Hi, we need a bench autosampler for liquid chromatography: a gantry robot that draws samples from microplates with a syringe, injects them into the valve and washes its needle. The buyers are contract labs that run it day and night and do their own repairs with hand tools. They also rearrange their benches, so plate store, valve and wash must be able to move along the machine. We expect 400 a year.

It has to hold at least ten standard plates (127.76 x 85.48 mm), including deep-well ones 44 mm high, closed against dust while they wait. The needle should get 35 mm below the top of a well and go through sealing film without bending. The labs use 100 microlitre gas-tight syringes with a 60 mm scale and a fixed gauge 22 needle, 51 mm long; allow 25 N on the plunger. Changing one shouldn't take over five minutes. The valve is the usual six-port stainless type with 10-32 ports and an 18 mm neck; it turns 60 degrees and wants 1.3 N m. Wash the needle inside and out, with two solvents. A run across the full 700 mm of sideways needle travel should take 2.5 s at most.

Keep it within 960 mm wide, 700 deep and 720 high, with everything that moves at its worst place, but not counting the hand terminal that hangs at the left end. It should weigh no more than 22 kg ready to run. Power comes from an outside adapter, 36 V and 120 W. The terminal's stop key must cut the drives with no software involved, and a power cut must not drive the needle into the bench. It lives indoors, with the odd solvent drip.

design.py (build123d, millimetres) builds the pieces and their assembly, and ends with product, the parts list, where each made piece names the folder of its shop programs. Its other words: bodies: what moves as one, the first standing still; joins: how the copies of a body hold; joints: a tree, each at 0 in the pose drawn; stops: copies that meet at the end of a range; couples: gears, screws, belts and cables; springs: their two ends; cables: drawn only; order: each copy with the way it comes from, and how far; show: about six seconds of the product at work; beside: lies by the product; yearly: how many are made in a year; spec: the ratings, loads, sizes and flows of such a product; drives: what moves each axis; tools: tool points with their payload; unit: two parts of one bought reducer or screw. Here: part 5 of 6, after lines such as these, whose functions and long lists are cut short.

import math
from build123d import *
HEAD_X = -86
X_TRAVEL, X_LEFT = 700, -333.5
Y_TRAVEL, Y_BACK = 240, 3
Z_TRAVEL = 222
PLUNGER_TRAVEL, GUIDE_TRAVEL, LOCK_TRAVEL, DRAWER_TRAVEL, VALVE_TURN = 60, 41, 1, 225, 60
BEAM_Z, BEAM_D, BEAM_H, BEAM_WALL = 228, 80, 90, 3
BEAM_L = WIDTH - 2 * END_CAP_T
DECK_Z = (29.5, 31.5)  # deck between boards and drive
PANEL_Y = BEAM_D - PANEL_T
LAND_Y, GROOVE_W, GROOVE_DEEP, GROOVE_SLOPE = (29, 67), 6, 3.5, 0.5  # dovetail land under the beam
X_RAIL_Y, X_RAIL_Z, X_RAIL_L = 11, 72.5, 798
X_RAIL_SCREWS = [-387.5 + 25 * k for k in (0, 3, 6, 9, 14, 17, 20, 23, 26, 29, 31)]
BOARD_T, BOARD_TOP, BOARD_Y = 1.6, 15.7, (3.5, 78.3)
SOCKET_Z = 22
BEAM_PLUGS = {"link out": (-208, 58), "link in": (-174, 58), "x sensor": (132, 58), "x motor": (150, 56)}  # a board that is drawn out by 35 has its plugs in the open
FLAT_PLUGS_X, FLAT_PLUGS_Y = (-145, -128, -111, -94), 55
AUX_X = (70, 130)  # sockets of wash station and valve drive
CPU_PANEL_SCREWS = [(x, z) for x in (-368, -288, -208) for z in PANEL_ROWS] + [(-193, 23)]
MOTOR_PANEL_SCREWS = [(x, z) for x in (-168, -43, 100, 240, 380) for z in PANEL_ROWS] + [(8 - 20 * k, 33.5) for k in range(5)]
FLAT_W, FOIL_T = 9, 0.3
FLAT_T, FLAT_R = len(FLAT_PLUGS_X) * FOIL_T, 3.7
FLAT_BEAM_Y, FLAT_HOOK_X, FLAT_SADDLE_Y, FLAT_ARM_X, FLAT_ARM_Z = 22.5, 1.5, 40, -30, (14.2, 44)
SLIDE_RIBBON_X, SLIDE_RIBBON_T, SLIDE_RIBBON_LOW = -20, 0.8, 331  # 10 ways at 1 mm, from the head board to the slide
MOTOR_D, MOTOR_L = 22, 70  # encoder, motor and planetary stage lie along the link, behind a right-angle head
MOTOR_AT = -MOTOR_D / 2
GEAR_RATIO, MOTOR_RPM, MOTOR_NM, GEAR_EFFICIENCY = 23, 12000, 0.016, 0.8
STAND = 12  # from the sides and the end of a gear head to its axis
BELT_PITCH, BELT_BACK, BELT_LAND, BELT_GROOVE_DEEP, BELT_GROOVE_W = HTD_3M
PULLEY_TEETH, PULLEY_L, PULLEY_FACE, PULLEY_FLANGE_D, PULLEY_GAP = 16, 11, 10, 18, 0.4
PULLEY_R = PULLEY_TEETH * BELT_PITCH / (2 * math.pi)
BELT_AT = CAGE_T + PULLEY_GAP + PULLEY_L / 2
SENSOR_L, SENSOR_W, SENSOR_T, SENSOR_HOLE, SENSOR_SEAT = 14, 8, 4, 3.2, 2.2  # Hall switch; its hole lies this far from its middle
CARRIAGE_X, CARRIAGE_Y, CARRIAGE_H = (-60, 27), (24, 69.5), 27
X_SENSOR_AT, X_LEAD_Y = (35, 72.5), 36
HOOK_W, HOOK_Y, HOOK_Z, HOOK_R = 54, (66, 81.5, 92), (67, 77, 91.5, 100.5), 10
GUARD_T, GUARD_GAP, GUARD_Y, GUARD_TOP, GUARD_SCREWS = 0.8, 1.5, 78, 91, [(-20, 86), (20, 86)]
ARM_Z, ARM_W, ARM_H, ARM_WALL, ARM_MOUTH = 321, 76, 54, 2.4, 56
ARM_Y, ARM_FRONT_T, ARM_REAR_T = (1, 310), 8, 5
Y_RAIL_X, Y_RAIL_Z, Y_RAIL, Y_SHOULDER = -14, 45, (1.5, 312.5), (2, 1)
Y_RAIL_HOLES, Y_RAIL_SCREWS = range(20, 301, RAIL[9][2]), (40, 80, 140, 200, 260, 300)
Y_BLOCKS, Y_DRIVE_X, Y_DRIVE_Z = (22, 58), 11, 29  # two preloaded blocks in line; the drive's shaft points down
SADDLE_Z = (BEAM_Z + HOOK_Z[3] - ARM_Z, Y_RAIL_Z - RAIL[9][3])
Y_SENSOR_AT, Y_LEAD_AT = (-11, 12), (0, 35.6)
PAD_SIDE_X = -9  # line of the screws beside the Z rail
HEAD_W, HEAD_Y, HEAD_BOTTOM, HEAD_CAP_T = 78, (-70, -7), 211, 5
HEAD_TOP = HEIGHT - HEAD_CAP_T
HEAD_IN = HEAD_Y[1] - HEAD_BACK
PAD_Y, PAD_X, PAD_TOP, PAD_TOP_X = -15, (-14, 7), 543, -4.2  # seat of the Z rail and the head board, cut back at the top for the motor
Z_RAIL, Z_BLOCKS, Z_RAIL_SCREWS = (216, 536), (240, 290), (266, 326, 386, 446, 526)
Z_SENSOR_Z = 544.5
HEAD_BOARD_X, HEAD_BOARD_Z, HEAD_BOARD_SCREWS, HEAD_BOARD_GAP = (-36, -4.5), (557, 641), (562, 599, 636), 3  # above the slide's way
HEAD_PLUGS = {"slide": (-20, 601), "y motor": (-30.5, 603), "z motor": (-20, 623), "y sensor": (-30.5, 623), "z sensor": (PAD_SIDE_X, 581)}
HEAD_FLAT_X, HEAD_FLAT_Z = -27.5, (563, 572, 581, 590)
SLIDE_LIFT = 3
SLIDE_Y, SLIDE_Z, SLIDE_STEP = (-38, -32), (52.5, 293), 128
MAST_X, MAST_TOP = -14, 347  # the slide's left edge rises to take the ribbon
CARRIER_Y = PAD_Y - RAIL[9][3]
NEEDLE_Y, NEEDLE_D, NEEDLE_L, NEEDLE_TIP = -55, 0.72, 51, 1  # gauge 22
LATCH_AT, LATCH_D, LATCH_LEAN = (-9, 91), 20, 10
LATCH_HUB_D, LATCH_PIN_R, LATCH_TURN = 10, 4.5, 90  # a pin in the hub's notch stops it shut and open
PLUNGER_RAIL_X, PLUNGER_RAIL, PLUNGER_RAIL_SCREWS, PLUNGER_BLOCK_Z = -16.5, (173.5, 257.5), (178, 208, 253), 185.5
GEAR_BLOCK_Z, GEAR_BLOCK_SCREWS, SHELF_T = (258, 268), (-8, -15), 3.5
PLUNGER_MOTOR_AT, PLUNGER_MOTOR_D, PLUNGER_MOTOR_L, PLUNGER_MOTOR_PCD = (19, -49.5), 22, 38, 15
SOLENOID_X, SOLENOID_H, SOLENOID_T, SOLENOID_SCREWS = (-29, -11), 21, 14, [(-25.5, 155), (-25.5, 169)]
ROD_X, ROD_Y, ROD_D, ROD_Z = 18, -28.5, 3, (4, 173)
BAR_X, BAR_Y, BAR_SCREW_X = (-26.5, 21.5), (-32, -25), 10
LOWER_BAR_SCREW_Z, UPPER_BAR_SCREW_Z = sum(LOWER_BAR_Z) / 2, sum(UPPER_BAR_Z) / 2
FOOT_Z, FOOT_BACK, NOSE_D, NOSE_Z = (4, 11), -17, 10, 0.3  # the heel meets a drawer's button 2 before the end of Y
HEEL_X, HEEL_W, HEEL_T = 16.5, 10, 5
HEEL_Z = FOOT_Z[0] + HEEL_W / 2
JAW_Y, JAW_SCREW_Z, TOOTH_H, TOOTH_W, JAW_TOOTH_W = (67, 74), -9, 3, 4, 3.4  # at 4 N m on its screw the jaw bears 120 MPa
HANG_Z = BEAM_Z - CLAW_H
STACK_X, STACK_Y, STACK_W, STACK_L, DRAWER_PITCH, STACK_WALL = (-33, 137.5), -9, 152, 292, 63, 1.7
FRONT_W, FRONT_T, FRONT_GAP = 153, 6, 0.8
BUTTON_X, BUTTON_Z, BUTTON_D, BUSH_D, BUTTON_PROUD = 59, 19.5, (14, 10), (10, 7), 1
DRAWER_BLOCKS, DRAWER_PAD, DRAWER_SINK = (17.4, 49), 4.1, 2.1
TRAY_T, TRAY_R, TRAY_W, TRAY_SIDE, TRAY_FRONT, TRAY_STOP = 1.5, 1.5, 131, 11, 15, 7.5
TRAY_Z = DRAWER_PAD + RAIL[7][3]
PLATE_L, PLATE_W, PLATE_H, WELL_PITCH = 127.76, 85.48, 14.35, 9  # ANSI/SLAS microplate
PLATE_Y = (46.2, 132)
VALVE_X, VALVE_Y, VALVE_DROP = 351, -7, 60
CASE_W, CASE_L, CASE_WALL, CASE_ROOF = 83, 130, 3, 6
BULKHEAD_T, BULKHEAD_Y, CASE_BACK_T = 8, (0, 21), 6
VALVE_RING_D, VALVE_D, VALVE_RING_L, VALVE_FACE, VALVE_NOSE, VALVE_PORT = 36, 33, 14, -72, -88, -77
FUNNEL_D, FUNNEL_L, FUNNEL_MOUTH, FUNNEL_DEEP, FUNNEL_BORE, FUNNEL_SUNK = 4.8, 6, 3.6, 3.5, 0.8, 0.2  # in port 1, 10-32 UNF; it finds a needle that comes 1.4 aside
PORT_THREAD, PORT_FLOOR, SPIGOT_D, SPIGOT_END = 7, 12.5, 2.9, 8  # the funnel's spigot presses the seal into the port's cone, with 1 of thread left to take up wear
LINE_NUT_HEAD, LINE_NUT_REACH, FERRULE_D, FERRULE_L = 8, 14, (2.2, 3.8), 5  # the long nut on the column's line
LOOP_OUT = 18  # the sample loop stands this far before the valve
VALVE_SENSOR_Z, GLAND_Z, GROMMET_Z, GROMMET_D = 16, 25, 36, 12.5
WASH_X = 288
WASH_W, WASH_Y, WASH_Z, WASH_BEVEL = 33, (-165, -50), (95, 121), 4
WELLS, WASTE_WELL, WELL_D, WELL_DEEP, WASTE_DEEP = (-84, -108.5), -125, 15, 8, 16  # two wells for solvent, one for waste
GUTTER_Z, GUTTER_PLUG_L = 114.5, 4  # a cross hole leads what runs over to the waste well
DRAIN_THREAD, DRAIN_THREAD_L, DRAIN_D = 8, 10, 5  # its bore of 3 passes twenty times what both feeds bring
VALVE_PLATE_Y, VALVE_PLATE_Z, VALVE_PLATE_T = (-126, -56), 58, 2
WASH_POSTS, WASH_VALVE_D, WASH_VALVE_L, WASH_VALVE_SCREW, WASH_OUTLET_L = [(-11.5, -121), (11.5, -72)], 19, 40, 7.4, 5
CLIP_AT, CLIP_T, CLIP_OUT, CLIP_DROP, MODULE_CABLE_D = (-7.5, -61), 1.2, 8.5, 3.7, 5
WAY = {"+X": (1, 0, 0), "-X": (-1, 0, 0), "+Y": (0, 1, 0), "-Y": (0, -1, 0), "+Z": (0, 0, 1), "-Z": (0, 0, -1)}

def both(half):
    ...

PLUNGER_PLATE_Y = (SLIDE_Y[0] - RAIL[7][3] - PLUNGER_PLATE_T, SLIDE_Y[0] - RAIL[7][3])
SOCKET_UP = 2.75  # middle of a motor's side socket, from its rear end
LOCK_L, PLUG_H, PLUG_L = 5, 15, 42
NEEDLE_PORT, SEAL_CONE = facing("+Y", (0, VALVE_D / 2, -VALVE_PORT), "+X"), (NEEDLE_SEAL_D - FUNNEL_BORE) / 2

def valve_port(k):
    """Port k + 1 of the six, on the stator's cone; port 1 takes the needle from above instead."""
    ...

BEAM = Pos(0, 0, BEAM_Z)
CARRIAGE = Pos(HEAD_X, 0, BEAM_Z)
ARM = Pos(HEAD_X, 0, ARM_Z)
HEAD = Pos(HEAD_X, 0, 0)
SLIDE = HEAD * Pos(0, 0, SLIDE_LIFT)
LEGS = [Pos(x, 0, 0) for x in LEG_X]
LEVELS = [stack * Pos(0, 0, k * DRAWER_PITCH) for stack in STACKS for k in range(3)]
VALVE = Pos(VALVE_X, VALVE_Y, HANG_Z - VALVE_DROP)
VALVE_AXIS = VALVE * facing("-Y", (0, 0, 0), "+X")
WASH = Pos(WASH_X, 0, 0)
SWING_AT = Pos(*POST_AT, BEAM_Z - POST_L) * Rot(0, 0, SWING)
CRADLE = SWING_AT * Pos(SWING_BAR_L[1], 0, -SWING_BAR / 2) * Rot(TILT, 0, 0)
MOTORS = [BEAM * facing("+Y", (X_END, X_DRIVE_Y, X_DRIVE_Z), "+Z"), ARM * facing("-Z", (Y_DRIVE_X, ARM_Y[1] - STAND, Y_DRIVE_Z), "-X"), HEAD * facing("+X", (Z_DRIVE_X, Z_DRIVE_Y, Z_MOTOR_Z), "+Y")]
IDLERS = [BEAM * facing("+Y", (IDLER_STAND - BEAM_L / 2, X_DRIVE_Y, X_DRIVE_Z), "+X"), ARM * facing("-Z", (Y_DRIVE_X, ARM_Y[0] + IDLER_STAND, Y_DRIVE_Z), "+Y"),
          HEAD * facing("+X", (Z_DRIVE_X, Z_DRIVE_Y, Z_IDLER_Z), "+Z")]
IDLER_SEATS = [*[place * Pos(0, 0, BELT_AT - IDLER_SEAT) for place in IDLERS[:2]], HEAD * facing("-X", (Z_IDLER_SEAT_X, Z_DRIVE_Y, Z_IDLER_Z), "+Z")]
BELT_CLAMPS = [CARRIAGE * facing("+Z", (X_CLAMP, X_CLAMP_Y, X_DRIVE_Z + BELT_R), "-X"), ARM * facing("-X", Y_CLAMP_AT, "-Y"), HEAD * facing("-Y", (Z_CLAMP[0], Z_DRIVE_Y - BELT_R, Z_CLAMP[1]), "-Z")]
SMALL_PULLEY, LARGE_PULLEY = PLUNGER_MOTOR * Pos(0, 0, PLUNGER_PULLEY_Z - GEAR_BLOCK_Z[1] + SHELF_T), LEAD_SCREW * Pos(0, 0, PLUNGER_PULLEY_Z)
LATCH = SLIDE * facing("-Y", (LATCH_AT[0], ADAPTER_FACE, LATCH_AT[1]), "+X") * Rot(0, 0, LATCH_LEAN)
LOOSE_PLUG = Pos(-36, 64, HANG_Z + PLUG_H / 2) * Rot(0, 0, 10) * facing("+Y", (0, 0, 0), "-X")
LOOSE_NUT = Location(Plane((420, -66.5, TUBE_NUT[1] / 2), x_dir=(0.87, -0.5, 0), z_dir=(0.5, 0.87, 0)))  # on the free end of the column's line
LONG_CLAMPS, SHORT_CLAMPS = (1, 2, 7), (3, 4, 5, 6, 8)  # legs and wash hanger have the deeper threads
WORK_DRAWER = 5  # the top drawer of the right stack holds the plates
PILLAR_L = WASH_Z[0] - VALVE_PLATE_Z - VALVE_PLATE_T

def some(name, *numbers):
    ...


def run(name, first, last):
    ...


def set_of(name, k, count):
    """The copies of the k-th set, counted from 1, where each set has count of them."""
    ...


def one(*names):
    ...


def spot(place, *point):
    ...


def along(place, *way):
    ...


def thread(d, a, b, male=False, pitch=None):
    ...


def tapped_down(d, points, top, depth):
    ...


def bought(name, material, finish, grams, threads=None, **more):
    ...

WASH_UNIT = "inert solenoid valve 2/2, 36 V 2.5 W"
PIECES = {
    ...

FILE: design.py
    "Needle funnel": bought("needle guide 10-32 for a gauge 22 needle port", "stainless steel 316", "stainless steel", 0.7, [thread(FUNNEL_D, (0, 0, -FUNNEL_SUNK), (0, 0, -FUNNEL_L), True, 0.794)]),
    "Needle seal": bought("needle seal ferrule for a gauge 22 needle port, PTFE", "PTFE", "white plastic", 0.06),
    "Waste fitting": bought("finger-tight fitting 10-32 for 1/16 inch tube, PEEK", "PEEK", "#c9bfa4 plastic", 1, [thread(4.8, (0, 0, 0), (0, 0, -4.8), True, 0.794)]),
    "Tube nut": bought("tube nut 10-32 with ferrule for 1/16 inch tube", "stainless steel 316", "stainless steel", 1.5, [thread(4.8, (0, 0, 0), (0, 0, -4.8), True, 0.794)]),
    "Line nut": bought("long tube nut 10-32 with ferrule for 1/16 inch tube", "stainless steel 316", "stainless steel", 4),
    "Loop tag": bought("tag of the sample loop", "PP", "white plastic", 0.1),
    "Gland": bought("cable gland M12 x 1.5", "PA6", "black plastic", 4, [thread(12, (0, 0, 0), (0, 0, -CASE_BACK_T - 1), True)]),
    "Gutter plug": bought(f"screw plug M5 x {GUTTER_PLUG_L}, PEEK", "PEEK", "#c9bfa4 plastic", 0.1, [thread(5, (0, 0, 0), (0, 0, -GUTTER_PLUG_L), True)]),
    "Drain fitting": bought("tube fitting M8 for 5 x 3 mm tube", "PP", "white plastic", 0.8, [thread(DRAIN_THREAD, (0, 0, 0), (0, 0, -DRAIN_THREAD_L), True)]),
    "Cable clip": bought("P-clip for 5 mm cable", "PA6", "black plastic", 0.4),
    "Pillar": bought(f"hexagon standoff M3 x {PILLAR_L}, male and female", "stainless steel 303", "stainless steel", 7, [thread(3, (0, 0, 0), (0, 0, -6), True), *tapped_down(3, [(0, 0)], PILLAR_L, 7)]),
    "Wash valve": bought(WASH_UNIT, "PTFE", "white plastic", 8, [thread(5, (0, 0, 0), (0, 0, WASH_OUTLET_L), True), *tapped_down(3, [(0, y) for y in both(WASH_VALVE_SCREW)], 0, 5)]),
    "Wash coil": bought(WASH_UNIT, "steel", "black paint", 32),
}
PIECES["Valve stator"]["threads"] = [thread(4.8, spot(port), spot(port, 0, 0, -depth), pitch=0.794) for port, depth in [(NEEDLE_PORT, PORT_THREAD), *[(valve_port(k), 5) for k in range(1, 6)]]]

DRAWERS = range(1, 7)
IDLER_MOUNTS = [("Idler slider-1", "Stud screw-1"), ("Idler slider-2", "Stud screw-2"), ("Z idler bracket-1", "Z stud screw-1")]


def motor_fixed(k):
    return [*[f"{name}-{k}" for name in ("Servo motor", "Pulley cage", "Idler stud", "Idler shim")], *set_of("Cage outer ring", k, 2), *set_of("Cage screw", k, 2), *IDLER_MOUNTS[k - 1]]


def buffer_set(name, k):
    return [f"{name}-{k}", f"{name} stud-{k}"]


def belt_grip(k):
    return [*some("Belt clamp", k), *set_of("Belt screw", k, 2)]


Y_RAIL_SET, Z_RAIL_SET = run("Rail screw", 1, len(Y_RAIL_SCREWS)), run("Rail screw", len(Y_RAIL_SCREWS) + 1, len(Y_RAIL_SCREWS) + len(Z_RAIL_SCREWS))
BODIES = {
    "frame": [],
    "carriage": [*one("Carriage", "Foil plate", "Hook", "Cable guard", "Saddle"), *run("X block", 1, 2), *run("Y block", 1, 2), *run("Carriage screw", 1, 8), *run("Hook screw", 1, 4), *run("Guard shim", 1, 2),
                 *run("Guard screw", 1, 2), *run("Saddle screw", 1, 8), *belt_grip(1), *belt_grip(2), *some("Magnet", 1, 2), *buffer_set("Buffer", 3), *buffer_set("Buffer", 4), *run("Foil plate screw", 1, 2)],
    "arm": [*one("Arm", "Arm front cap", "Slot liner", "Arm rear cap", "Y belt", "Z belt", "Head housing", "Head cover", "Head cap", "Head cap screw", "Pane", "Pane screw", "Pane nut", "Slot knob", "Slot nut", "Head board", "Z rail"),
            *motor_fixed(2), *motor_fixed(3), "Y rail-1", *Y_RAIL_SET, *Z_RAIL_SET, *run("Front cap screw", 1, 4), *run("Rear cap screw", 1, 4), *run("Y motor screw", 1, 2), *run("Z motor screw", 1, 2),
            "Pull screw-2", *some("Slider pin", 3, 4), *run("Z idler screw", 1, 2), *some("Hall switch", 2, 3), *some("Sensor screw", 2, 3), *some("Dowel", 1, 2),
            *run("Z stop", 1, 2), *run("Z stop screw", 1, 4), *buffer_set("Z buffer", 1), *buffer_set("Z buffer", 2),
            *run("Head screw", 1, 3), *run("Cover screw", 1, 2), *run("Board spacer", 1, 3), *run("Head board screw", 1, 3)],
    "slide": [*one("Slide", "Z carrier", "Gear block", "Plunger motor", "Plunger belt", "Adapter", "Latch ring", "Latch screw", "Barrel", "Barrel flange", "Needle", "Solenoid", "Lower bar", "Upper bar", "Bobbin",
                   "Bobbin screw", "Guide sensor screw", "Tension cord", "Flange ring", "Plunger rail"), "Hall switch-5", *run("Z block", 1, 2), *run("Carrier screw", 1, 8), *run("Slide screw", 1, 3), *belt_grip(3), "Magnet-3", *run("Adapter magnet", 1, 4),
              *run("Dowel", 3, 5), *run("Plunger rail screw", 1, 3), *run("Gear block screw", 1, 2), *run("Outer ring", 1, 2), *run("Plunger motor screw", 1, 2), *run("Solenoid screw", 1, 2), *run("Bar screw", 1, 3)],
    "plunger": [*one("Bushing", "Lead nut", "Nut screw", "Plunger carriage", "Bushing screw", "Plunger block", "Plunger holder", "Holder screw", "Stem screw", "Plunger"), *run("Plunger block screw", 1, 4)],
    "needle guide": [*one("Guide foot", "Yoke", "Heel magnet"), "Bobbin-2", "Bobbin screw-2", *run("Guide rod", 1, 2), *run("Yoke screw", 1, 2), "Small magnet-1"],
    "latch": one("Latch"),
    "lock pin": one("Solenoid pin", "Lock pad"),
    "terminal bracket": one("Swing bar", "Cradle", "Tilt screw", "Lug screw"),
    "lead screw": [*one("Lead screw", "Large pulley", "Screw spacer"), "Small pulley screw-2", *run("Inner ring", 1, 2)],
    "plunger rotor": one("Plunger shaft", "Small pulley", "Small pulley screw"),
    "valve rotor": [*one("Valve motor shaft", "Valve coupling", "Coupling screw", "Valve shaft", "Rotor seal"), "Small magnet-2"],
    **{f"{axis} pulley": [f"Servo shaft-{k}", f"Pulley-{k}", f"Pulley screw-{k}", *set_of("Cage inner ring", k, 2)] for k, axis in enumerate("xyz", 1)},
    **{f"{axis} idler": [f"Idler-{k}"] for k, axis in enumerate("xyz", 1)},
    **{f"drawer {k}": [*[f"{name}-{k}" for name in ("Tray", "Drawer rail", "Drawer front", "Drawer button", "Drawer bush")], f"Magnet-{k + 3}", f"Plate stop-{k}", *set_of("Tray screw", k, 3), *set_of("Front screw", k, 2),
                       *(run("Microplate", 1, 2) if k == WORK_DRAWER + 1 else [])] for k in DRAWERS},
}


def slide_joint(name, base, moves, at, axis, travel, **more):
    return {"name": name, "type": "slide", "on": base, "moves": moves, "at": at, "axis": WAY[axis], "range": travel, **more}


def hinge_joint(name, base, place, **more):
    return {"name": name, "type": "hinge", "on": base, "moves": name, "at": spot(place), "axis": along(place, 0, 0, 1), **more}


DRIVE_BASES, LATCH_RANGE = ("frame", "arm", "arm"), [-LATCH_LEAN, LATCH_TURN - LATCH_LEAN]
# X runs its whole way with the slide up and the terminal's bracket swung aside; its home lies at the other end.
JOINTS = [
    slide_joint("x", "frame", "carriage", spot(CARRIAGE, 0, CARRIAGE_Y[0], X_RAIL_Z), "+X", [X_LEFT - HEAD_X, X_LEFT + X_TRAVEL - HEAD_X], after={"terminal bracket": -90, "z": Z_TRAVEL}),
    slide_joint("y", "carriage", "arm", spot(ARM, Y_RAIL_X, sum(Y_BLOCKS) / 2, SADDLE_Z[1]), "-Y", [-Y_BACK, Y_TRAVEL - Y_BACK], after={"z": Z_TRAVEL}),
    slide_joint("z", "arm", "slide", spot(HEAD, 0, CARRIER_Y, sum(Z_BLOCKS) / 2), "+Z", [0, Z_TRAVEL]),
    slide_joint("plunger", "slide", "plunger", spot(SLIDE, PLUNGER_RAIL_X, PLUNGER_PLATE_Y[1], PLUNGER_BLOCK_Z), "+Z", [0, PLUNGER_TRAVEL]),
    slide_joint("needle guide", "slide", "needle guide", spot(SLIDE, 0, ROD_Y, LOWER_BAR_SCREW_Z), "+Z", [0, GUIDE_TRAVEL]),
    slide_joint("guide lock", "slide", "lock pin", spot(SLIDE, -ROD_X, SLIDE_Y[0], UPPER_BAR_SCREW_Z), "+Y", [0, LOCK_TRAVEL]),
    {**hinge_joint("valve", "frame", VALVE_AXIS, range=[0, VALVE_TURN]), "moves": "valve rotor"},
    hinge_joint("terminal bracket", "frame", SWING_AT, holds_by=one("Swing washer", "Swing bar")),
    hinge_joint("latch", "slide", LATCH, range=LATCH_RANGE, holds_by=one("Latch ring", "Latch")),
    hinge_joint("lead screw", "slide", LARGE_PULLEY), hinge_joint("plunger rotor", "slide", SMALL_PULLEY),
    *[hinge_joint(f"{axis} pulley", base, place * Pos(0, 0, BELT_AT)) for axis, base, place in zip("xyz", DRIVE_BASES, MOTORS)],
    *[hinge_joint(f"{axis} idler", base, place * Pos(0, 0, BELT_AT)) for axis, base, place in zip("xyz", DRIVE_BASES, IDLERS)],
    *[slide_joint(f"drawer {k}", "frame", f"drawer {k}", spot(level, 0, sum(DRAWER_BLOCKS) / 2, TRAY_Z), "-Y", [0, DRAWER_TRAVEL], after={"z": Z_TRAVEL}) for k, level in zip(DRAWERS, LEVELS)],
]

PULLEY_DEGREES = 360 / (PULLEY_TEETH * BELT_PITCH)  # a millimetre of travel
BELT_FORCE = round(MOTOR_NM * GEAR_RATIO * GEAR_EFFICIENCY / PULLEY_R * 1000)
BELT_SPEED = round(MOTOR_RPM / GEAR_RATIO / 60 * PULLEY_TEETH * BELT_PITCH)


# ---- order of assembly ----
def put(copies, way=None, travel=30, **more):
    step = {"put": [copies] if isinstance(copies, str) else copies, **more}
    return step | {"from": list(WAY.get(way, way) if isinstance(way, str) else way), "travel": travel} if way else step


def group(name, *steps):
    return {"group": name, "steps": list(steps)}


def cage_group(k):
    return group(f"cage {k}", put(f"Pulley cage-{k}"), *[put([f"Cage outer ring-{n}", f"Cage inner ring-{n}"], along(MOTORS[k - 1], 0, 0, way)) for n, way in ((2 * k - 1, -1), (2 * k, 1))])


def belt_on(k):
    """On the bench the belt goes round pulley and idler; the cage comes over the pulley from behind, and the motor's shaft goes through both."""
    motor, seat, (mount, stud_screw) = MOTORS[k - 1], IDLER_SEATS[k - 1], IDLER_MOUNTS[k - 1]
    behind, ahead, up, down = along(motor, 0, 1, 0), along(motor, 0, -1, 0), along(seat, 0, 0, 1), along(seat, 0, 0, -1)
    return [put(f"Pulley-{k}", behind), put(f"Idler-{k}", up), put(f"{'XYZ'[k - 1]} belt-1", in_place="wound"),
            put(f"Idler stud-{k}", up), put(f"Idler shim-{k}", down), put(mount, down), put(stud_screw, down),
            put(f"@cage {k}", behind), put([f"Servo motor-{k}", f"Servo shaft-{k}"], along(motor, 0, 0, -1)), put(set_of("Cage screw", k, 2), along(motor, 0, 0, 1)), put(f"Pulley screw-{k}", ahead)]


def clamp_on(k):
    """The clamp goes in from the side, between the belt's strands."""
    place = BELT_CLAMPS[k - 1]
    path = [along(place, *move) for move in ((0, 0, -2), (-25 * (k == 3), 0, 0), (0, -10, 0), (0, 0, 40 if k == 3 else -25)) if any(move)]
    return [put(f"Belt clamp-{k}", path=path), put(set_of("Belt screw", k, 2), along(place, 0, 0, -1))]


def claw_on(k):
    name, clamps = ("Long claw screw", LONG_CLAMPS) if k in LONG_CLAMPS else ("Claw screw", SHORT_CLAMPS)
    return [put(f"Claw-{k}", "+Z"), put(set_of(name, clamps.index(k) + 1, 2), "+Z")]


def leg_group(k):
    return group(f"leg {k}", put(f"Leg-{k}"), put(f"Sole-{k}", "-Z"), put(set_of("Sole screw", k, 2), "-Z"), *claw_on(k), put(f"Jaw-{k}", "+Z"))


def drawer_steps(k):
    return [group(f"drawer {k}", put(f"Tray-{k}"), put([f"Drawer rail-{k}", *set_of("Drawer block", k, 2)], "-Z"), put([*set_of("Tray screw", k, 3), f"Plate stop-{k}"], "+Z"),
                  group(f"front {k}", put(f"Drawer front-{k}"), put(f"Magnet-{k + 3}", "+Y")),
                  put(f"@front {k}", "-Y"), put([f"Drawer button-{k}", f"Drawer bush-{k}"], "-Y"), put(set_of("Front screw", k, 2), "+Y")),
            group(f"level {k}", put(f"Drawer housing-{k}"), put(f"Keeper-{k}", "-Y"), put(f"@drawer {k}", "-Y", STACK_L), put(set_of("Drawer block screw", k, 8), "-Z"))]


def drawn_out(k, travel):
    return {copy: [0, -travel, 0] for copy in BODIES[f"drawer {k}"] if not copy.startswith("Microplate")}


def level_on(k, pair):
    """A housing slides on the one below. Its screws go in by the open drawer and a window of the tray, and their key through the thread in the roof."""
    return [put(f"@level {k}", "+Y", STACK_L + 20), put(set_of("Stack screw", pair, 2), path=[[0, 0, 22], [0, -60, 0], [0, 0, 60]], aside=drawn_out(k, PLATE_Y[1] - PLATE_Y[0]))]


def stack_steps(k):
    first, second, third = range(3 * k - 2, 3 * k + 1)
    plates = [put(run("Microplate", 1, 2), path=[[0, 0, 4], [0, -200, 0], [0, 0, 60]], aside=drawn_out(third, DRAWER_TRAVEL))] if third == WORK_DRAWER + 1 else []
    return [*drawer_steps(first), *drawer_steps(second), *drawer_steps(third),
            group(f"stack {k}", put(f"@level {first}"), *level_on(second, 2 * k - 1), *level_on(third, 2 * k), put(f"Stack back-{k}", "+Y"),
                  put(set_of("Stack back screw", k, 6), "+Y"), *plates, *claw_on(2 * k + 1), *claw_on(2 * k + 2))]


UNHOOK = TOOTH_H * GROOVE_SLOPE + 0.2


def hang(name, *clamps):
    """The jaws go into the beam's rear groove, the module hooks into the front one, and the screws draw both tight."""
    return [put(some("Jaw", *clamps), path=[[0, UNHOOK, 0], [0, 0, -25]]), put(f"@{name}", path=[[0, -UNHOOK, 0], [0, 0, -5], [0, -330, 0]]),
            put(some("Cup washer", *clamps), "+Y"), put(some("Jaw screw", *[k - len(LEGS) for k in clamps]), "+Y")]


def sockets(*units):
    return [put(list(unit), "+Z") for unit in units]


ORDER = [
    leg_group(1), leg_group(2), *map(cage_group, (1, 2, 3)),
    group("x drive", put(["X rail-1", *run("X block", 1, 2)]), put("Carriage-1", "+Y"), put(run("Carriage screw", 1, 8), "+Y", 60), put("Magnet-1", "+X"), *belt_on(1), *clamp_on(1),
          put("Foil plate-1", "+Y"), put(run("Foil plate screw", 1, 2), "+Y")),
    group("left end", put("Left cap-1"), put(buffer_set("Buffer", 1), "+X"), put(some("Slider pin", 1, 2), "+X")),
    group("right end", put("Right cap-1"), put("Hall switch-1", "-X"), put("Sensor screw-1", "-X"), put(buffer_set("Buffer", 2), "-X")),
    group("processor", put("Processor board-1"), *sockets(one("Serial plug", "Shell 9"), [*one("Power socket", "Board block"), *run("Modular jack", 1, 2)]), put(run("Board screw", 1, 3), "-Z"),
          put("Processor panel-1", "+Y"), put([*run("Screw lock", 1, 2), "Panel screw-1"], "+Y")),
    group("motor control", put("Motor board-1"), *sockets(one("Socket 25", "Shell 25"), *zip(run("Socket 15", 1, 3), run("Shell 15", 1, 3))), put(run("Board screw", 4, 11), "-Z"),
          put("Motor panel-1", "+Y"), put(run("Screw lock", 3, 10), "+Y")),
    group("beam", put("Beam-1"), put("Nut bar-1", "+X", BEAM_L + 10), put("@x drive", "+X", BEAM_L + 10), put(run("X rail screw", 1, len(X_RAIL_SCREWS)), "+Y", 90), put(run("X motor screw", 1, 2), "-Z", 45),
          put("@left end", "-X"), put(run("Cap screw", 1, 4), "-X"), put("Pull screw-1", "-X"), put("@right end", "+X"), put(run("Cap screw", 5, 8), "+X"),
          put("@processor", "+Y", 90), put("@motor control", "+Y", 90), put(run("Panel screw", 2, 1 + len(CPU_PANEL_SCREWS + MOTOR_PANEL_SCREWS)), "+Y")),
    put("@leg 1"), put("@leg 2", "+Z", 10),
    put("@beam", path=[[0, TOOTH_H * GROOVE_SLOPE, TOOTH_H], [0, 0, 30]], aside={jaw: [0, 2.5, 0] for jaw in some("Jaw", 1, 2)}),
    *[put(some(name, 1, 2), "+Y") for name in ("Leg spacer", "Cup washer", "Long jaw screw")],

    *stack_steps(1), *hang("stack 1", 3, 4), *stack_steps(2), *hang("stack 2", 5, 6),
    *[group(f"liner {k}", put(f"Wash liner-{k}"), put(f"Liner ring-{k}", "+Z")) for k in (1, 2)],
    group("wash valves", put("Wash plate-1"), *[put([f"Wash valve-{k}", f"Wash coil-{k}"], "-Z") for k in (1, 2)], put(run("Wash plate screw", 1, 4), "+Z"),
          put("Cable clip-1", "-Z"), put("Clip screw-1", "+Z"), put("Clip nut-1", "-Z"), put("@liner 1", "+Z"), put("@liner 2", "+Z")),
    group("wash block", put("Wash block-1"), put("Blanking knob-1", "+Z"), put("Gutter plug-1", "+Y"), put("Drain fitting-1", "-Z"), put(run("Pillar", 1, 2), "-Z"), put("@wash valves", "-Z", 40),
          put(run("Wash plate screw", 5, 6), "-Z", 50)),
    group("wash station", put("Wash hanger-1"), *claw_on(7), put("Wash bar-1", "-Z"), put(run("Hanger screw", 1, 2), "-Z"), put("@wash block", "-Z"), put("Block knob-1", "+Z")),
    *hang("wash station", 7),
    group("coupling", put("Valve coupling-1"), put("Small magnet-2", "+Z")),
    group("valve face", put("Valve front-1"), put(run("Valve rod", 1, 2), "-Y"), put("Valve collar-1", "-Y", 60), put(run("Collar screw", 1, 2), "+Y")),
    group("valve works", put(one("Valve motor", "Valve motor shaft")), put("Valve bulkhead-1", "-Y"), put(run("Valve motor screw", 1, 4), "-Y"), put("@coupling", "-Y"), put("Coupling screw-1", "+X", 45),
          put(["Hall switch-4", "Grommet-1"], "-Y"), put("Sensor screw-4", "-Y"), put(run("Tie spacer", 1, 4), "-Y"), put("@valve face", "-Y"), put(run("Tie screw", 1, 4), "-Y", 70)),
    group("valve drive", put("Valve case-1"), put("@valve works", "-Y", CASE_L), put("Valve back-1", "+Y"), put(run("Case top screw", 1, 4), "+Z"), put(run("Case side screw", 1, 3), "-X"),
          put(run("Case side screw", 4, 6), "+X"), put("Gland-1", "+Y"), *claw_on(8), put(one("Valve body", "Valve stator", "Valve shaft", "Rotor seal"), "-Y", 80), put("Neck screw-1", "-Z"),
          put(run("Stator screw", 1, 2), "-Y"), put("Needle seal-1", "+Z"), put("Needle funnel-1", "+Z"),
          *[put(copy, along(VALVE_AXIS * valve_port(k), 0, 0, 1)) for k, copy in enumerate(["Waste fitting-1", *run("Tube nut", 1, 4)], 1)], put("Loop tag-1", in_place="threaded")),
    *hang("valve drive", 8),
    group("terminal bracket", put("Swing bar-1"), put("Cradle-1", along(CRADLE, 1, 0, 0)), put("Tilt screw-1", path=[along(CRADLE, 18, 0, 0), along(CRADLE, 0, 0, -20)]), put("Lug screw-1", along(CRADLE, 1, 0, 0)), put("Swing post-1", "+Z")),
    put("@terminal bracket", "-Z"), put("Swing washer-1", "-Z"), put("Swing screw-1", "-Z", 50),

    group("y drive", put("Saddle-1"), put("Magnet-2", "-Y"), put(buffer_set("Buffer", 3), "-Y"), put(buffer_set("Buffer", 4), "+Y"), *belt_on(2), *clamp_on(2)),
    group("arm front", put("Arm front cap-1"), put([*some("Dowel", 1, 2), "Slot liner-1"], "-Y"), put(["Hall switch-2", *some("Slider pin", 3, 4)], "+Y"), put("Sensor screw-2", "+Y")),
    group("arm", put("Arm-1"), put(["Y rail-1", *run("Y block", 1, 2)], "-Z", 60), put(Y_RAIL_SET, "-Z", 60), put("@y drive", "-Y", ARM_Y[1] + 10), put("Hook-1", "-Z"), put(run("Saddle screw", 1, 8), "-Z", 50),
          put("Arm rear cap-1", "+Y", 40), put([*run("Rear cap screw", 1, 4), *run("Y motor screw", 1, 2)], "+Y"),
          put("@arm front", "-Y", 40), put([*run("Front cap screw", 1, 4), "Pull screw-2"], "-Y")),
    put("@arm", "+Y", 110), put(run("Hook screw", 1, 4), "+Y", 45), put(run("Guard shim", 1, 2), "+Y"), put("Cable guard-1", "+Y"), put(run("Guard screw", 1, 2), "+Y"),

    group("nut", put(one("Lead screw", "Lead nut")), put("Bushing-1", "-Z"), put("Nut screw-1", "-X"), put("Plunger carriage-1", "-X"), put("Bushing screw-1", "-X")),
    group("plunger drive", put("Gear block-1"), *[put([f"Outer ring-{k}", f"Inner ring-{k}"], "+Z") for k in (1, 2)], put("@nut", "-Z", 40), put("Screw spacer-1", "+Z"), put("Large pulley-1", "+Z"),
          put("Small pulley screw-2", "+X"), put(one("Plunger motor", "Plunger shaft"), "-Z"), put("Small pulley-1", "+Z"), put("Small pulley screw-1", "+X"),
          # with the motor slid in, the belt goes round the small pulley and down over the large one, which has no flanges; then the motor is drawn out and screwed fast
          put("Plunger belt-1", in_place="wound"), put(run("Plunger motor screw", 1, 2), "+Z")),
    group("syringe", put(one("Barrel", "Barrel flange", "Needle", "Plunger")), put("Flange ring-1", "+Z"), put("Plunger holder-1", "+Z"), put("Stem screw-1", "+X")),
    group("adapter", put("Adapter-1"), put([*some("Adapter magnet", 3, 4), *run("Dowel", 3, 5)], "+Y"), put("@syringe", "-Y"), put("Latch-1", "-Y"), put("Latch ring-1", "-Y"), put("Latch screw-1", "-Y")),
    group("foot", put("Guide foot-1"), put(run("Guide rod", 1, 2), "+Z"), put("Heel magnet-1", "+Y")),
    group("yoke", put("Yoke-1"), put("Small magnet-1", "+Y")),
    group("slide", put("Slide-1"), put(some("Adapter magnet", 1, 2), "-Y"), put(one("Plunger rail", "Plunger block"), "-Y"), put(run("Plunger rail screw", 1, 3), "+Y"),
          put(one("Solenoid", "Solenoid pin"), "-Y"), put(run("Solenoid screw", 1, 2), "+Y"), put("Lock pad-1", "+Y"),
          put("Lower bar-1", "-Z", 65), put("Upper bar-1", "+Y"), put(run("Bar screw", 1, 3), "+Y"), put("Hall switch-5", "+Y"), put("Guide sensor screw-1", "+Y"), put("@foot", "-Z", 180),
          put("@yoke", path=[[0, 0, 12], [0, 20, 0]]), put(run("Yoke screw", 1, 2), "+Z"), put(run("Bobbin", 1, 2), "-X"), put(run("Bobbin screw", 1, 2), "-X"), put("Tension cord-1", in_place="wound"),
          # as at a change of syringe, for which the plunger's carriage runs up: the adapter tips off its dowels, and the needle lifts out of the foot and leaves the tongue by its slit
          put("@adapter", turn={"at": spot(SLIDE, 0, SLIDE_Y[0], 2.5), "axis": WAY["+X"], "angle": 1.2}, path=[[0, 0, 8], [0, -40, 0]]),
          put("@plunger drive", "-Y"), put(run("Gear block screw", 1, 2), "+Y"), put(run("Plunger block screw", 1, 4), "-Y"), put("Holder screw-1", path=[[0, 0, 18], [0, -25, 0]])),
    group("carrier", put("Z carrier-1"), put("Magnet-3", "+Y")),
    group("z drive", *belt_on(3)),
    *[group(f"z stop {k}", put(f"Z stop-{k}"), put(buffer_set("Z buffer", k), way)) for k, way in ((1, "+Z"), (2, "-Z"))],
    group("head", put("Head housing-1"), put(["Z rail-1", *run("Z block", 1, 2)], "-Y", 40), put([*Z_RAIL_SET, "Hall switch-3", *run("Board spacer", 1, 3)], "-Y", 40),
          put("@z stop 1", "-Y", 40), put("@z stop 2", "-Y", 40), put(run("Z stop screw", 1, 4), "+Y"),
          put("Sensor screw-3", "-Y", 40), put("Head board-1", path=[[0, -3, 0], [3, 0, 0], [0, -40, 0]]), put(run("Head board screw", 1, 3), "-Y", 40),
          put("@z drive", "+Z", 370), put([*run("Z motor screw", 1, 2), *run("Z idler screw", 1, 2)], "+Y"), put("@carrier", "-Y", 40), put(run("Carrier screw", 1, 8), "-Y", 40), *clamp_on(3)),
    put("@head", "-Y", 60), put(run("Head screw", 1, 3), "-Y", 60), put("@slide", "-Y", 40), put(run("Slide screw", 1, 3), "-Y", 40),
    group("cover", put("Head cover-1"), put("Pane-1", "-Z", 230), put("Pane nut-1", "+Y"), put("Pane screw-1", "-Y"), put("Slot nut-1", "+X"), put("Slot knob-1", "-X"), put("Head cap-1", "+Z"), put(run("Cover screw", 1, 2), "+Z")),
    put("@cover", "+Z", HEAD_TOP - HEAD_BOTTOM + 10), put("Head cap screw-1", "+Z"), put(some("Plug", 1, 2), "+Y"), put("Plug-3", "+Y", 60), put("Line nut-1", "+Z"),
]

JOINS = [
    *[[f"Magnet-{k}", host, "glue"] for k, host in enumerate([*one("Carriage", "Saddle", "Z carrier"), *some("Drawer front", *DRAWERS)], 1)],
    *[[f"Adapter magnet-{k}", host, "glue"] for k, host in enumerate(one("Slide", "Slide", "Adapter", "Adapter"), 1)],
    *[[f"Small magnet-{k}", host, "glue"] for k, host in enumerate(one("Yoke", "Valve coupling"), 1)], ["Heel magnet-1", "Guide foot-1", "glue"],
    *[[f"Slider pin-{k}", host, "press"] for k, host in enumerate(one("Left cap", "Left cap", "Arm front cap", "Arm front cap"), 1)],
    *[[f"Dowel-{k}", host, "press"] for k, host in enumerate(one("Arm front cap", "Arm front cap", "Adapter", "Adapter", "Adapter"), 1)],
    *[[f"Keeper-{k}", f"Drawer housing-{k}", "glue"] for k in DRAWERS],
    ["Lock pad-1", "Solenoid pin-1", "glue"], ["Slot liner-1", "Arm front cap-1", "glue"], ["Grommet-1", "Valve bulkhead-1", "glue"],
    [*some("Adapter magnet", 1, 3), "magnet"], [*some("Adapter magnet", 2, 4), "magnet"],  # 20 N a pair; the dowels take the plunger's push
    *[[copy, "Guide foot-1", "press"] for copy in run("Guide rod", 1, 2)], *[[copy, "Valve front-1", "press"] for copy in run("Valve rod", 1, 2)],
    *[[copy, "Gear block-1", "glue"] for copy in run("Outer ring", 1, 2)],  # retaining compound
    *[[copy, f"Pulley cage-{k}", "glue"] for k in (1, 2, 3) for copy in set_of("Cage outer ring", k, 2)],  # retaining compound
    *[[copy, "Processor board-1", "solder"] for copy in ["Serial plug-1", "Power socket-1", *run("Modular jack", 1, 2)]],
    *[[copy, "Motor board-1", "solder"] for copy in ["Socket 25-1", *run("Socket 15", 1, 3)]],
    ["Plug-1", "Socket 15-2", "press"], ["Plug-2", "Socket 15-3", "press"],  # the contacts grip, and two locking screws hold each plug
    ["Plug-3", "Drawer housing-3", "rests"],
    *[[copy, f"Tray-{WORK_DRAWER + 1}", "rests"] for copy in run("Microplate", 1, 2)],
]


def route(body, place, r, *corners):
    """Points and directions along straight runs that meet in bends of radius r."""
    points = [(place * Pos(*corner)).position for corner in corners]
    ways = [(b - a).normalized() for a, b in zip(points, points[1:])]
    through = [(points[0], ways[0])]
    for corner, before, after in zip(points[1:], ways, ways[1:]):
        lead = r * math.tan(math.radians(before.get_angle(after)) / 2)
        through += [(corner - before * lead, before), (corner + after * lead, after)]
    through.append((points[-1], ways[-1]))
    return [[body, list(p), list(way)] for k, (p, way) in enumerate(through) if not k or (p - through[k - 1][0]).length > 0.3]


def mark(body, place, point, way):
    return [[body, spot(place, *point), list(WAY.get(way, way))]]


def cable(d, finish, *runs):
    return {"d": d, "finish": finish, "through": [point for part in runs for point in part]}


def beam_plug(name, lane):
    """The last corner over a plug of the boards in the beam, and the plug."""
    x, y = BEAM_PLUGS[name]
    return (x, y, lane), (x, y, BOARD_TOP + 3)


def head_plug(name, lane):
    x, z = HEAD_PLUGS[name]
    return (x, lane, z), (x, HEAD_BOARD_FACE - 1, z)


def foil_layer(k):
    return (k - (len(FLAT_PLUGS_X) - 1) / 2) * FOIL_T


def beam_foil(k, x):
    """A foil's end lies in an S over the motor board, which lets the board come out."""
    top, entry, (low, middle) = BAY_LANE + foil_layer(k), BOARD_TOP + 1, FOIL_FOLDS
    return cable(FOIL_T, FLAT, route("frame", BEAM, 1.1, (x, FLAT_PLUGS_Y, entry), (x, 49, entry), (x, 45, low), (x, 21, low), (x, 21, middle), (x, 48, middle), (x, 48, top), (x, FLAT_BEAM_Y, top), (FOILS_MEET, FLAT_BEAM_Y, top)))


def head_foil(k, z):
    x, y, entry = HEAD_FLAT_X, FOILS_PART[0] - foil_layer(k), HEAD_BOARD_FACE - 1
    return cable(FOIL_T, FLAT, route("arm", HEAD, 1.1, (x, y, FOILS_PART[1]), (x, y, z - 7), (x, entry, z - 4.5), (x, entry, z)))


def slide_tail(*onward):
    """Wires that part from the slide's ribbon in front of its mast."""
    return cable(SLIDE_RIBBON_T, FLAT, route("slide", SLIDE, 2.6, (SLIDE_RIBBON_X, MAST_FRONT, MAST_TOP - 20), (SLIDE_RIBBON_X, MAST_FRONT, MAST_TOP - 26), *onward))


FLAT, LEAD, TUBE, WORLD = "#b9bcc0 plastic", "black rubber", "#dfe6f5 plastic", Pos()
BAY_LANE, ROOF_LANE, SLACK_Y, END_WAY, FOILS_MEET, FOIL_FOLDS = 26.5, 28.4, 12, BEAM_L / 2 + 5, -157, (21.3, 23.7)
ON_DECK, UNDER_CARRIAGE, X_LOOP, ACROSS_Y, RISE_Y = DECK_Z[1] + 0.7, X_RAIL_Z - CARRIAGE_H / 2 - 0.7, 98, 50, 65.5
X_LOOP_R, Y_LOOP, Y_LOOP_R = (UNDER_CARRIAGE - ON_DECK) / 2, 174.5, (FLAT_ARM_Z[1] - FLAT_ARM_Z[0]) / 2
UNDER_HOOK, BEHIND_HOOK, OVER_HOOK, ROUND_HOOK = HOOK_Z[0] - GUARD_GAP / 2, HOOK_Y[2] + GUARD_GAP / 2, HOOK_Z[3] + GUARD_GAP / 2, HOOK_R + GUARD_GAP / 2
ON_LEDGE, ON_WALL, MAST_REAR, MAST_FRONT = ARM_Z - BEAM_Z + FLAT_ARM_Z[0], HEAD_IN - 0.75, SLIDE_Y[1] + 0.6, SLIDE_Y[0] - 0.6
HEAD_BOARD_FACE, HEAD_LANE, FOILS_PART, Z_LOOP_R = PAD_Y - HEAD_BOARD_GAP - BOARD_T, -35, (-22.5, 551), (ON_WALL - MAST_REAR) / 2
X_SOCKET, Y_SOCKET, Z_SOCKET = (Vector(spot(place, 0, 2 - STAND - MOTOR_L, MOTOR_AT)) - link.position for place, link in zip(MOTORS, (BEAM, HEAD, HEAD)))
DECK_LEAD_Z, BESIDE_CAN, BESIDE_HEAD, SLOT_FOIL_Z, SLOT_LEAD_Z = DECK_Z[1] + 1.1, 30.3, 25, ARM_Z + 38.6, ARM_Z + Y_LEAD_AT[1]
PLUNGER_SOCKET = (PLUNGER_MOTOR_AT[1], GEAR_BLOCK_Z[1] - SHELF_T - PLUNGER_MOTOR_L + SOCKET_UP)
CLIP_X, CLIP_Z, INLET_Z = WASH_X + CLIP_AT[0] - CLIP_OUT, VALVE_PLATE_Z - CLIP_DROP, VALVE_PLATE_Z - 7
PORT_ENDS = [spot(VALVE_AXIS * valve_port(k), 0, 0, 1) for k in range(6)]
PORT_WAYS = [along(VALVE_AXIS * valve_port(k), 0, 0, 1) for k in range(6)]

# Supply: an outside adapter gives 36 V, 3.3 A at the power socket.
# Rails:  36 V, 2.8 A at most, behind fuse F1 on the processor board, with a diode across it against reversal.
#         It reaches the motor board by the link cable, with the serial line between the controllers and the stop loop.
#         36 V of the drives, behind relays K1 and K3 on the motor board: all five bridges and the three solenoids.
#         Suppressor D9 clamps it when the motors brake, or are pushed by hand without power.
#         5 V, 0.5 A from a step-down converter on each of the two boards: processor, RS-232, terminal, relays, encoders and Hall switches.
#         3.3 V, 0.1 A from a regulator on the motor board: the Schmitt triggers, and U1, whose timers count the five encoders and pulse the five bridges.
# Stop:   the terminal's stop key breaks the 5 V loop that feeds the coils of K1 to K4, and so does pulling the terminal's lead; no program takes part.
#         K1 and K3 lie in series, and each alone cuts the drives. They close on 22 ohms, 1.6 A, which K4 bridges once the drives' capacitors are charged.
#         U1 reads the voltage between K1 and K3 and that of the drives, and does not start again if either stays up after a stop.
#         K2 shorts the Z motor, as it does without power: there is no brake, and the slide sinks onto its buffer at about 12 mm a second.
# X motor (1.4 A peak) and encoder: bridge U2 of the motor board, X motor cable.  X Hall switch: input of U1, its own lead.
# Y motor (1.4 A peak): bridge U3, first foil to the head board, Y motor cable.  Y encoder and Hall switch: fourth foil; the switch has its own lead.
# Z motor (1.4 A peak): bridge U4, K2, first foil, Z motor cable.  Z encoder and Hall switch: fourth foil; the switch has its own lead.
# Plunger motor (0.8 A peak): bridge U5, second foil, the slide's ribbon.  Its encoder: the ribbon, between 5 V and ground, and the fourth foil.
# Guide lock (0.17 A): switch Q1, second foil, the slide's ribbon.  Guide Hall switch: the ribbon, third foil.
# The third foil carries ground and 5 V, and screens the fourth from the motors' ways. Every encoder line reaches U1 through 1 k, 220 pF and a Schmitt trigger.
# Valve motor (1.4 A peak), its encoder and Hall switch: bridge U6 and U1, second auxiliary socket, valve cable.
# Wash valves (0.07 A each): switches Q3 and Q4, first auxiliary socket, wash cable.  There is no fan.
# Interface, 15 pins: a TTL input, and the contacts of relays K5 and K6 (30 V, 1 A), on pins that the auxiliary sockets leave free.
# Interface, 25 pins: two TTL inputs, and two inputs of 5 to 24 V through optocouplers U11 and U12.
# A way of the foils bears 1 A, and each lead of the Y and Z motors has two. The foils have bare ends, which pass the slot into the head and lock in flat sockets.
# The leads in the beam have 50 or more to spare, and are plugged while their board is drawn out by 35. The X motor is plugged on the bench, and its lead passes the deck in the right cap.
CABLES = [
    cable(1, FLAT, route("frame", BEAM, 4, *beam_plug("link out", ROOF_LANE)[::-1], *[(BEAM_PLUGS[end][0], SLACK_Y, ROOF_LANE) for end in ("link out", "link in")], *beam_plug("link in", ROOF_LANE))),  # link cable
    cable(2, LEAD, route("frame", BEAM, 6.2, tuple(X_SOCKET), (292, X_SOCKET.Y, X_SOCKET.Z), (292, BESIDE_CAN, DECK_LEAD_Z), (352, BESIDE_CAN, DECK_LEAD_Z), (366, BESIDE_HEAD, DECK_LEAD_Z),
                         (END_WAY + 1.5, BESIDE_HEAD, DECK_LEAD_Z), (END_WAY + 1.5, BESIDE_HEAD, 20), (380, BESIDE_HEAD, 20), (350, BESIDE_HEAD, BAY_LANE), (200, BESIDE_HEAD, BAY_LANE), (200, SLACK_Y, BAY_LANE),
                         (BEAM_PLUGS["x motor"][0], SLACK_Y, BAY_LANE), *beam_plug("x motor", BAY_LANE))),  # X motor cable
    cable(1.2, LEAD, route("frame", BEAM, 3.8, (BEAM_L / 2 + 2, X_LEAD_Y, X_SENSOR_AT[1] - SENSOR_W / 2), (BEAM_L / 2 + 2, X_LEAD_Y, 50), (END_WAY, 8, ROOF_LANE), (BEAM_PLUGS["x sensor"][0], 8, ROOF_LANE),
                           *beam_plug("x sensor", ROOF_LANE))),  # X Hall switch
    *[beam_foil(k, x) for k, x in enumerate(FLAT_PLUGS_X)],
    cable(FLAT_T, FLAT, route("frame", BEAM, FLAT_R, (FOILS_MEET, FLAT_BEAM_Y, BAY_LANE), (-385, FLAT_BEAM_Y, BAY_LANE), *[(x, FLAT_BEAM_Y, ON_DECK - 2 * FLAT_R) for x in (-395, -END_WAY)],
                              (-END_WAY, FLAT_BEAM_Y, ON_DECK), (-40, FLAT_BEAM_Y, ON_DECK)),
          mark("frame", BEAM, (X_LOOP, FLAT_BEAM_Y, ON_DECK), "+X"), mark("frame", BEAM, (X_LOOP + X_LOOP_R, FLAT_BEAM_Y, ON_DECK + X_LOOP_R), "+Z"), mark("frame", BEAM, (X_LOOP, FLAT_BEAM_Y, UNDER_CARRIAGE), "-X"),
          route("carriage", CARRIAGE, FLAT_R, (-45, FLAT_BEAM_Y, UNDER_CARRIAGE), (-55, FLAT_BEAM_Y, UNDER_CARRIAGE), (-55, ACROSS_Y, UNDER_CARRIAGE), (FLAT_HOOK_X, ACROSS_Y, UNDER_CARRIAGE), (FLAT_HOOK_X, RISE_Y, UNDER_CARRIAGE),
                (FLAT_HOOK_X, RISE_Y, UNDER_HOOK), (FLAT_HOOK_X, HOOK_Y[2] - HOOK_R, UNDER_HOOK)),
          mark("carriage", CARRIAGE, (FLAT_HOOK_X, HOOK_Y[2] - HOOK_R + ROUND_HOOK * 0.5**0.5, HOOK_Z[0] + HOOK_R - ROUND_HOOK * 0.5**0.5), (0, 1, 1)),
          route("carriage", CARRIAGE, 4.6, (FLAT_HOOK_X, BEHIND_HOOK, HOOK_Z[0] + HOOK_R), (FLAT_HOOK_X, BEHIND_HOOK, OVER_HOOK), (FLAT_HOOK_X, FLAT_SADDLE_Y, OVER_HOOK), (-10, FLAT_SADDLE_Y, OVER_HOOK)),
          route("carriage", CARRIAGE, FLAT_R, (-15, FLAT_SADDLE_Y, OVER_HOOK), (-24.8, FLAT_SADDLE_Y, OVER_HOOK), (FLAT_ARM_X, FLAT_SADDLE_Y, ON_LEDGE), (FLAT_ARM_X, 55, ON_LEDGE)),
          mark("arm", ARM, (FLAT_ARM_X, Y_LOOP, FLAT_ARM_Z[0]), "+Y"), mark("arm", ARM, (FLAT_ARM_X, Y_LOOP + Y_LOOP_R, FLAT_ARM_Z[0] + Y_LOOP_R), "+Z"), mark("arm", ARM, (FLAT_ARM_X, Y_LOOP, FLAT_ARM_Z[1]), "-Y"),
          route("arm", HEAD, FLAT_R, (FLAT_ARM_X, 40, ARM_Z + FLAT_ARM_Z[1]), (FLAT_ARM_X, 25, ARM_Z + FLAT_ARM_Z[1]), (FLAT_ARM_X, 8, SLOT_FOIL_Z), (FLAT_ARM_X, -12, SLOT_FOIL_Z), (FLAT_ARM_X, -12, 375)),
          route("arm", HEAD, FLAT_R, (FLAT_ARM_X, ON_WALL, 395), (FLAT_ARM_X, ON_WALL, 535), (HEAD_FLAT_X, FOILS_PART[0], 547), (HEAD_FLAT_X, *FOILS_PART))),  # the four foils together
    *[head_foil(k, z) for k, z in enumerate(HEAD_FLAT_Z)],
    cable(2, LEAD, route("arm", HEAD, 6.2, tuple(Y_SOCKET), (Y_DRIVE_X, 204, Y_SOCKET.Z), (Y_DRIVE_X, 188, ARM_Z + 50), (Y_DRIVE_X, 50, ARM_Z + 50), (Y_LEAD_AT[0], 22, SLOT_LEAD_Z), (Y_LEAD_AT[0], -1, SLOT_LEAD_Z),
                         (-31, -1, SLOT_LEAD_Z), (-31, -14, SLOT_LEAD_Z), (-31, -14, 520), (-31, -27, 540), (-31, -27, 580), (-30.5, HEAD_LANE, 590), *head_plug("y motor", HEAD_LANE))),  # Y motor cable
    cable(1.2, LEAD, route("arm", HEAD, 3.8, (Y_SENSOR_AT[0] - SENSOR_L / 2, 3, ARM_Z + Y_SENSOR_AT[1]), (-29, 3, ARM_Z + Y_SENSOR_AT[1]), (-31, 8.5, ARM_Z + 21.5), (-30.5, 8.5, ARM_Z + 30.5), (-30.5, -18, ARM_Z + 30.5),
                           (-28, -18, 380), (-28, -18, 520), (-28, -27, 536), (-28, -27, 578), (-28, -38.5, 592), *head_plug("y sensor", -38.5))),  # Y Hall switch
    cable(2, LEAD, route("arm", HEAD, 6.2, tuple(Z_SOCKET), (Z_SOCKET.X, Z_SOCKET.Y, 541), (Z_SOCKET.X, -44, 541), (Z_SOCKET.X, -44, 600), *head_plug("z motor", -44))),  # Z motor cable
    cable(1.2, LEAD, route("arm", HEAD, 3.8, (PAD_SIDE_X, PAD_Y - 2, Z_SENSOR_Z + SENSOR_L / 2), (PAD_SIDE_X, PAD_Y - 2, 555.5), (PAD_SIDE_X, HEAD_LANE, 555.5), *head_plug("z sensor", HEAD_LANE))),  # Z Hall switch
    cable(SLIDE_RIBBON_T, FLAT, route("arm", HEAD, 2.6, *head_plug("slide", -31)[::-1], (SLIDE_RIBBON_X, -31, 592), (SLIDE_RIBBON_X, -26, 584), (SLIDE_RIBBON_X, -26, 540), (SLIDE_RIBBON_X, ON_WALL, 525), (SLIDE_RIBBON_X, ON_WALL, 460)),
          mark("arm", HEAD, (SLIDE_RIBBON_X, ON_WALL, SLIDE_RIBBON_LOW + Z_LOOP_R), "-Z"), mark("arm", HEAD, (SLIDE_RIBBON_X, ON_WALL - Z_LOOP_R, SLIDE_RIBBON_LOW), "-Y"),
          route("slide", SLIDE, 2.6, (SLIDE_RIBBON_X, MAST_REAR, SLIDE_RIBBON_LOW + Z_LOOP_R - SLIDE_LIFT), (SLIDE_RIBBON_X, MAST_REAR, MAST_TOP + 3), (SLIDE_RIBBON_X, MAST_FRONT, MAST_TOP + 3), (SLIDE_RIBBON_X, MAST_FRONT, MAST_TOP - 20))),  # the slide's ribbon
    slide_tail((-16, -42, 316), (34.5, PLUNGER_MOTOR_AT[1], 296), (34.5, *PLUNGER_SOCKET), (28, *PLUNGER_SOCKET)),  # plunger motor
    slide_tail((-27.5, -42, 310), (-27.5, -42, UPPER_BAR_SCREW_Z + SOLENOID_H / 2)),  # guide lock
    slide_tail((-31.5, -41, 312), (-31.5, -41, 123), (-31.5, -22.5, 123), (-BAR_SCREW_X, -22.5, 123), (-BAR_SCREW_X, -22.5, UPPER_BAR_SCREW_Z + SENSOR_HOLE - SENSOR_L / 2)),  # guide Hall switch
    cable(MODULE_CABLE_D, "grey rubber", route("frame", WORLD, 22, (AUX_X[1], PANEL_Y + PLUG_L, BEAM_Z + SOCKET_Z), (AUX_X[1], 160, BEAM_Z + SOCKET_Z), (260, 185, 225), (VALVE_X, 185, 174), (VALVE_X, VALVE_Y + CASE_L - 14, 174))),  # valve cable
    cable(2, LEAD, route("frame", VALVE, 6.2, (0, CASE_L - 14, GLAND_Z), (0, 108, GLAND_Z), (27, 101.2, 14), (27, 101.2, 0), (14, 101.2, 0))),  # its tail to the motor
    cable(1.2, LEAD, route("frame", VALVE, 3.8, (0, CASE_L - 14, GLAND_Z), (0, 100, GLAND_Z), (0, 70, GROMMET_Z), (0, BULKHEAD_Y[1] - 2, GROMMET_Z), (0, BULKHEAD_Y[1] - 2, VALVE_SENSOR_Z + SENSOR_L / 2))),  # and to the Hall switch
    cable(MODULE_CABLE_D, "grey rubber", route("frame", WORLD, 20, (AUX_X[0], PANEL_Y + PLUG_L, BEAM_Z + SOCKET_Z), (AUX_X[0], 150, BEAM_Z + SOCKET_Z), (150, 150, 222), (270, 140, 222), (270, 70, 75), (270, 0, 42),
                                               (CLIP_X, -48, CLIP_Z), (CLIP_X, -68, CLIP_Z))),  # wash cable
    *[cable(1.6, LEAD, route("frame", WORLD, 5, (CLIP_X, -68, CLIP_Z), (CLIP_X, -73.5, CLIP_Z), (CLIP_X, -73.5, 43), (CLIP_X, y, 33), (WASH_X - WASH_VALVE_D / 2, y, 33))) for y in WELLS],  # its tails to the coils
    cable(MODULE_CABLE_D, "grey rubber", route("frame", LOOSE_PLUG, 30, (0, 0, PLUG_L), (0, 0, 90), (-25, -4, 150), (-25, -4, 205))),  # start cable to the chromatograph
    *[cable(2, TUBE, route("frame", WASH, 6.2, (-WASH_VALVE_D / 2 - 5, y, INLET_Z), (x, y, INLET_Z), (x, y + 12, 46), (x, -60, 46), (x, 100, 110))) for x, y in zip((-22.5, -25), WELLS)],  # from the solvent bottles
    cable(DRAIN_D, TUBE, route("frame", WASH, 15.2, (0, WASTE_WELL, WASH_Z[0] - 4), (0, WASTE_WELL, 66), (27, -100, 66), (27, 100, 50))),  # drain of the waste well
    cable(1.6, TUBE, mark("frame", WORLD, PORT_ENDS[1], tuple(PORT_WAYS[1])), mark("frame", VALVE_AXIS * valve_port(1), (0, 0, 13), tuple(PORT_WAYS[1])), mark("frame", WORLD, (388, -133, 131), (0.1, -0.4, -1)),
          mark("frame", WORLD, (372, -138, 93), (-1, 0.1, -0.8)), route("frame", WORLD, 30, (318, -115.5, 75), (272, -115.5, 75), (235, -92, 62), (149, -78, 55))),  # the valve's waste line
    cable(1.6, "stainless steel", mark("frame", VALVE_AXIS * valve_port(2), (0, 0, 4), tuple(PORT_WAYS[2])), *[mark("frame", VALVE, (x, VALVE_NOSE - LOOP_OUT, 0), "-X") for x in (4, -4)],
          mark("frame", VALVE_AXIS * valve_port(5), (0, 0, 4), tuple(-v for v in PORT_WAYS[5]))),  # sample loop
    cable(0.8, "stainless steel", mark("frame", VALVE_AXIS * valve_port(4), (0, 0, 4), tuple(PORT_WAYS[4])), mark("frame", WORLD, (316, -95, 110), (-0.2, 0.3, -1)), mark("frame", WORLD, (343, -56, 60), (1, 1, -1)),
          mark("frame", WORLD, (425, -20, 5), (1, 0, -0.2)), mark("frame", LOOSE_NUT, (0, 0, LINE_NUT_HEAD), tuple(along(LOOSE_NUT, 0, 0, -1)))),  # from port 5 to the column
    cable(1.6, "#0f8f6a plastic", mark("frame", VALVE_AXIS * valve_port(3), (0, 0, 4), tuple(PORT_WAYS[3])), mark("frame", WORLD, (384, -146, 98), (0.6, -0.3, -1)), mark("frame", WORLD, (436, -130, 2), (0, -1, -0.1)),
          mark("frame", WORLD, (397, -214, 1), (-0.5, -1, 0))),  # from the pump to port 4
]

# ---- a sample's way: the head pulls a drawer, draws from a well, injects into the valve and washes the needle ----
UP, PULL, DIP, PORT_DIP, WASH_TOP = Z_TRAVEL, 150, 8, 13, WASH_Z[1] - FOOT_Z[0] - SLIDE_LIFT
AT_BUTTON = {"x": STACK_X[1] - BUTTON_X + HEEL_X - HEAD_X, "y": FOOT_BACK - STACK_Y + FRONT_T + BUTTON_PROUD, "z": HANG_Z - DRAWER_PITCH + BUTTON_Z - HEEL_Z - SLIDE_LIFT}
WELL_TOP, PORT_TOP = (z - NOSE_Z - SLIDE_LIFT for z in (HANG_Z - DRAWER_PITCH + TRAY_Z + TRAY_T + PLATE_H, HANG_Z - VALVE_DROP + VALVE_D / 2))
SHOW = [{"move": move, "seconds": seconds} for seconds, move in (
    (0.6, {"z": UP}), (0.6, {"x": AT_BUTTON["x"]}), (0.3, {"z": AT_BUTTON["z"]}), (0.1, {"y": AT_BUTTON["y"]}), (0.7, {"y": AT_BUTTON["y"] + PULL, "drawer 6": PULL}), (0.3, {"z": UP}),
    (0.4, {"x": STACK_X[1] + WELL_PITCH / 2 - HEAD_X, "y": NEEDLE_Y - STACK_Y - PLATE_Y[0] + PULL - WELL_PITCH / 2}), (0.3, {"z": WELL_TOP}), (0.2, {"z": WELL_TOP - DIP, "needle guide": DIP}),
    (0.6, {"plunger": PLUNGER_TRAVEL - 10}), (0.1, {"z": WELL_TOP, "needle guide": 0}), (0.3, {"z": UP}),
    (0.7, {"x": VALVE_X - HEAD_X, "y": NEEDLE_Y - VALVE_Y - VALVE_PORT}), (0.3, {"z": PORT_TOP}), (0.2, {"z": PORT_TOP - PORT_DIP, "needle guide": PORT_DIP}), (0.5, {"plunger": 0}), (0.3, {"valve": VALVE_TURN}),
    (0.1, {"z": PORT_TOP, "needle guide": 0}), (0.3, {"z": UP}), (0.4, {"x": WASH_X - HEAD_X, "y": NEEDLE_Y - WELLS[1]}), (0.5, {"z": WASH_TOP}),
    (0.3, {"z": WASH_TOP - GUIDE_TRAVEL, "needle guide": GUIDE_TRAVEL}), (0.3, {"plunger": 30}), (0.3, {"z": WASH_TOP, "needle guide": 0}), (0.1, {"z": WASH_TOP + DIP}), (0.1, {"y": NEEDLE_Y - WASTE_WELL}),
    (0.1, {"z": WASH_TOP}), (0.3, {"plunger": 0}))]
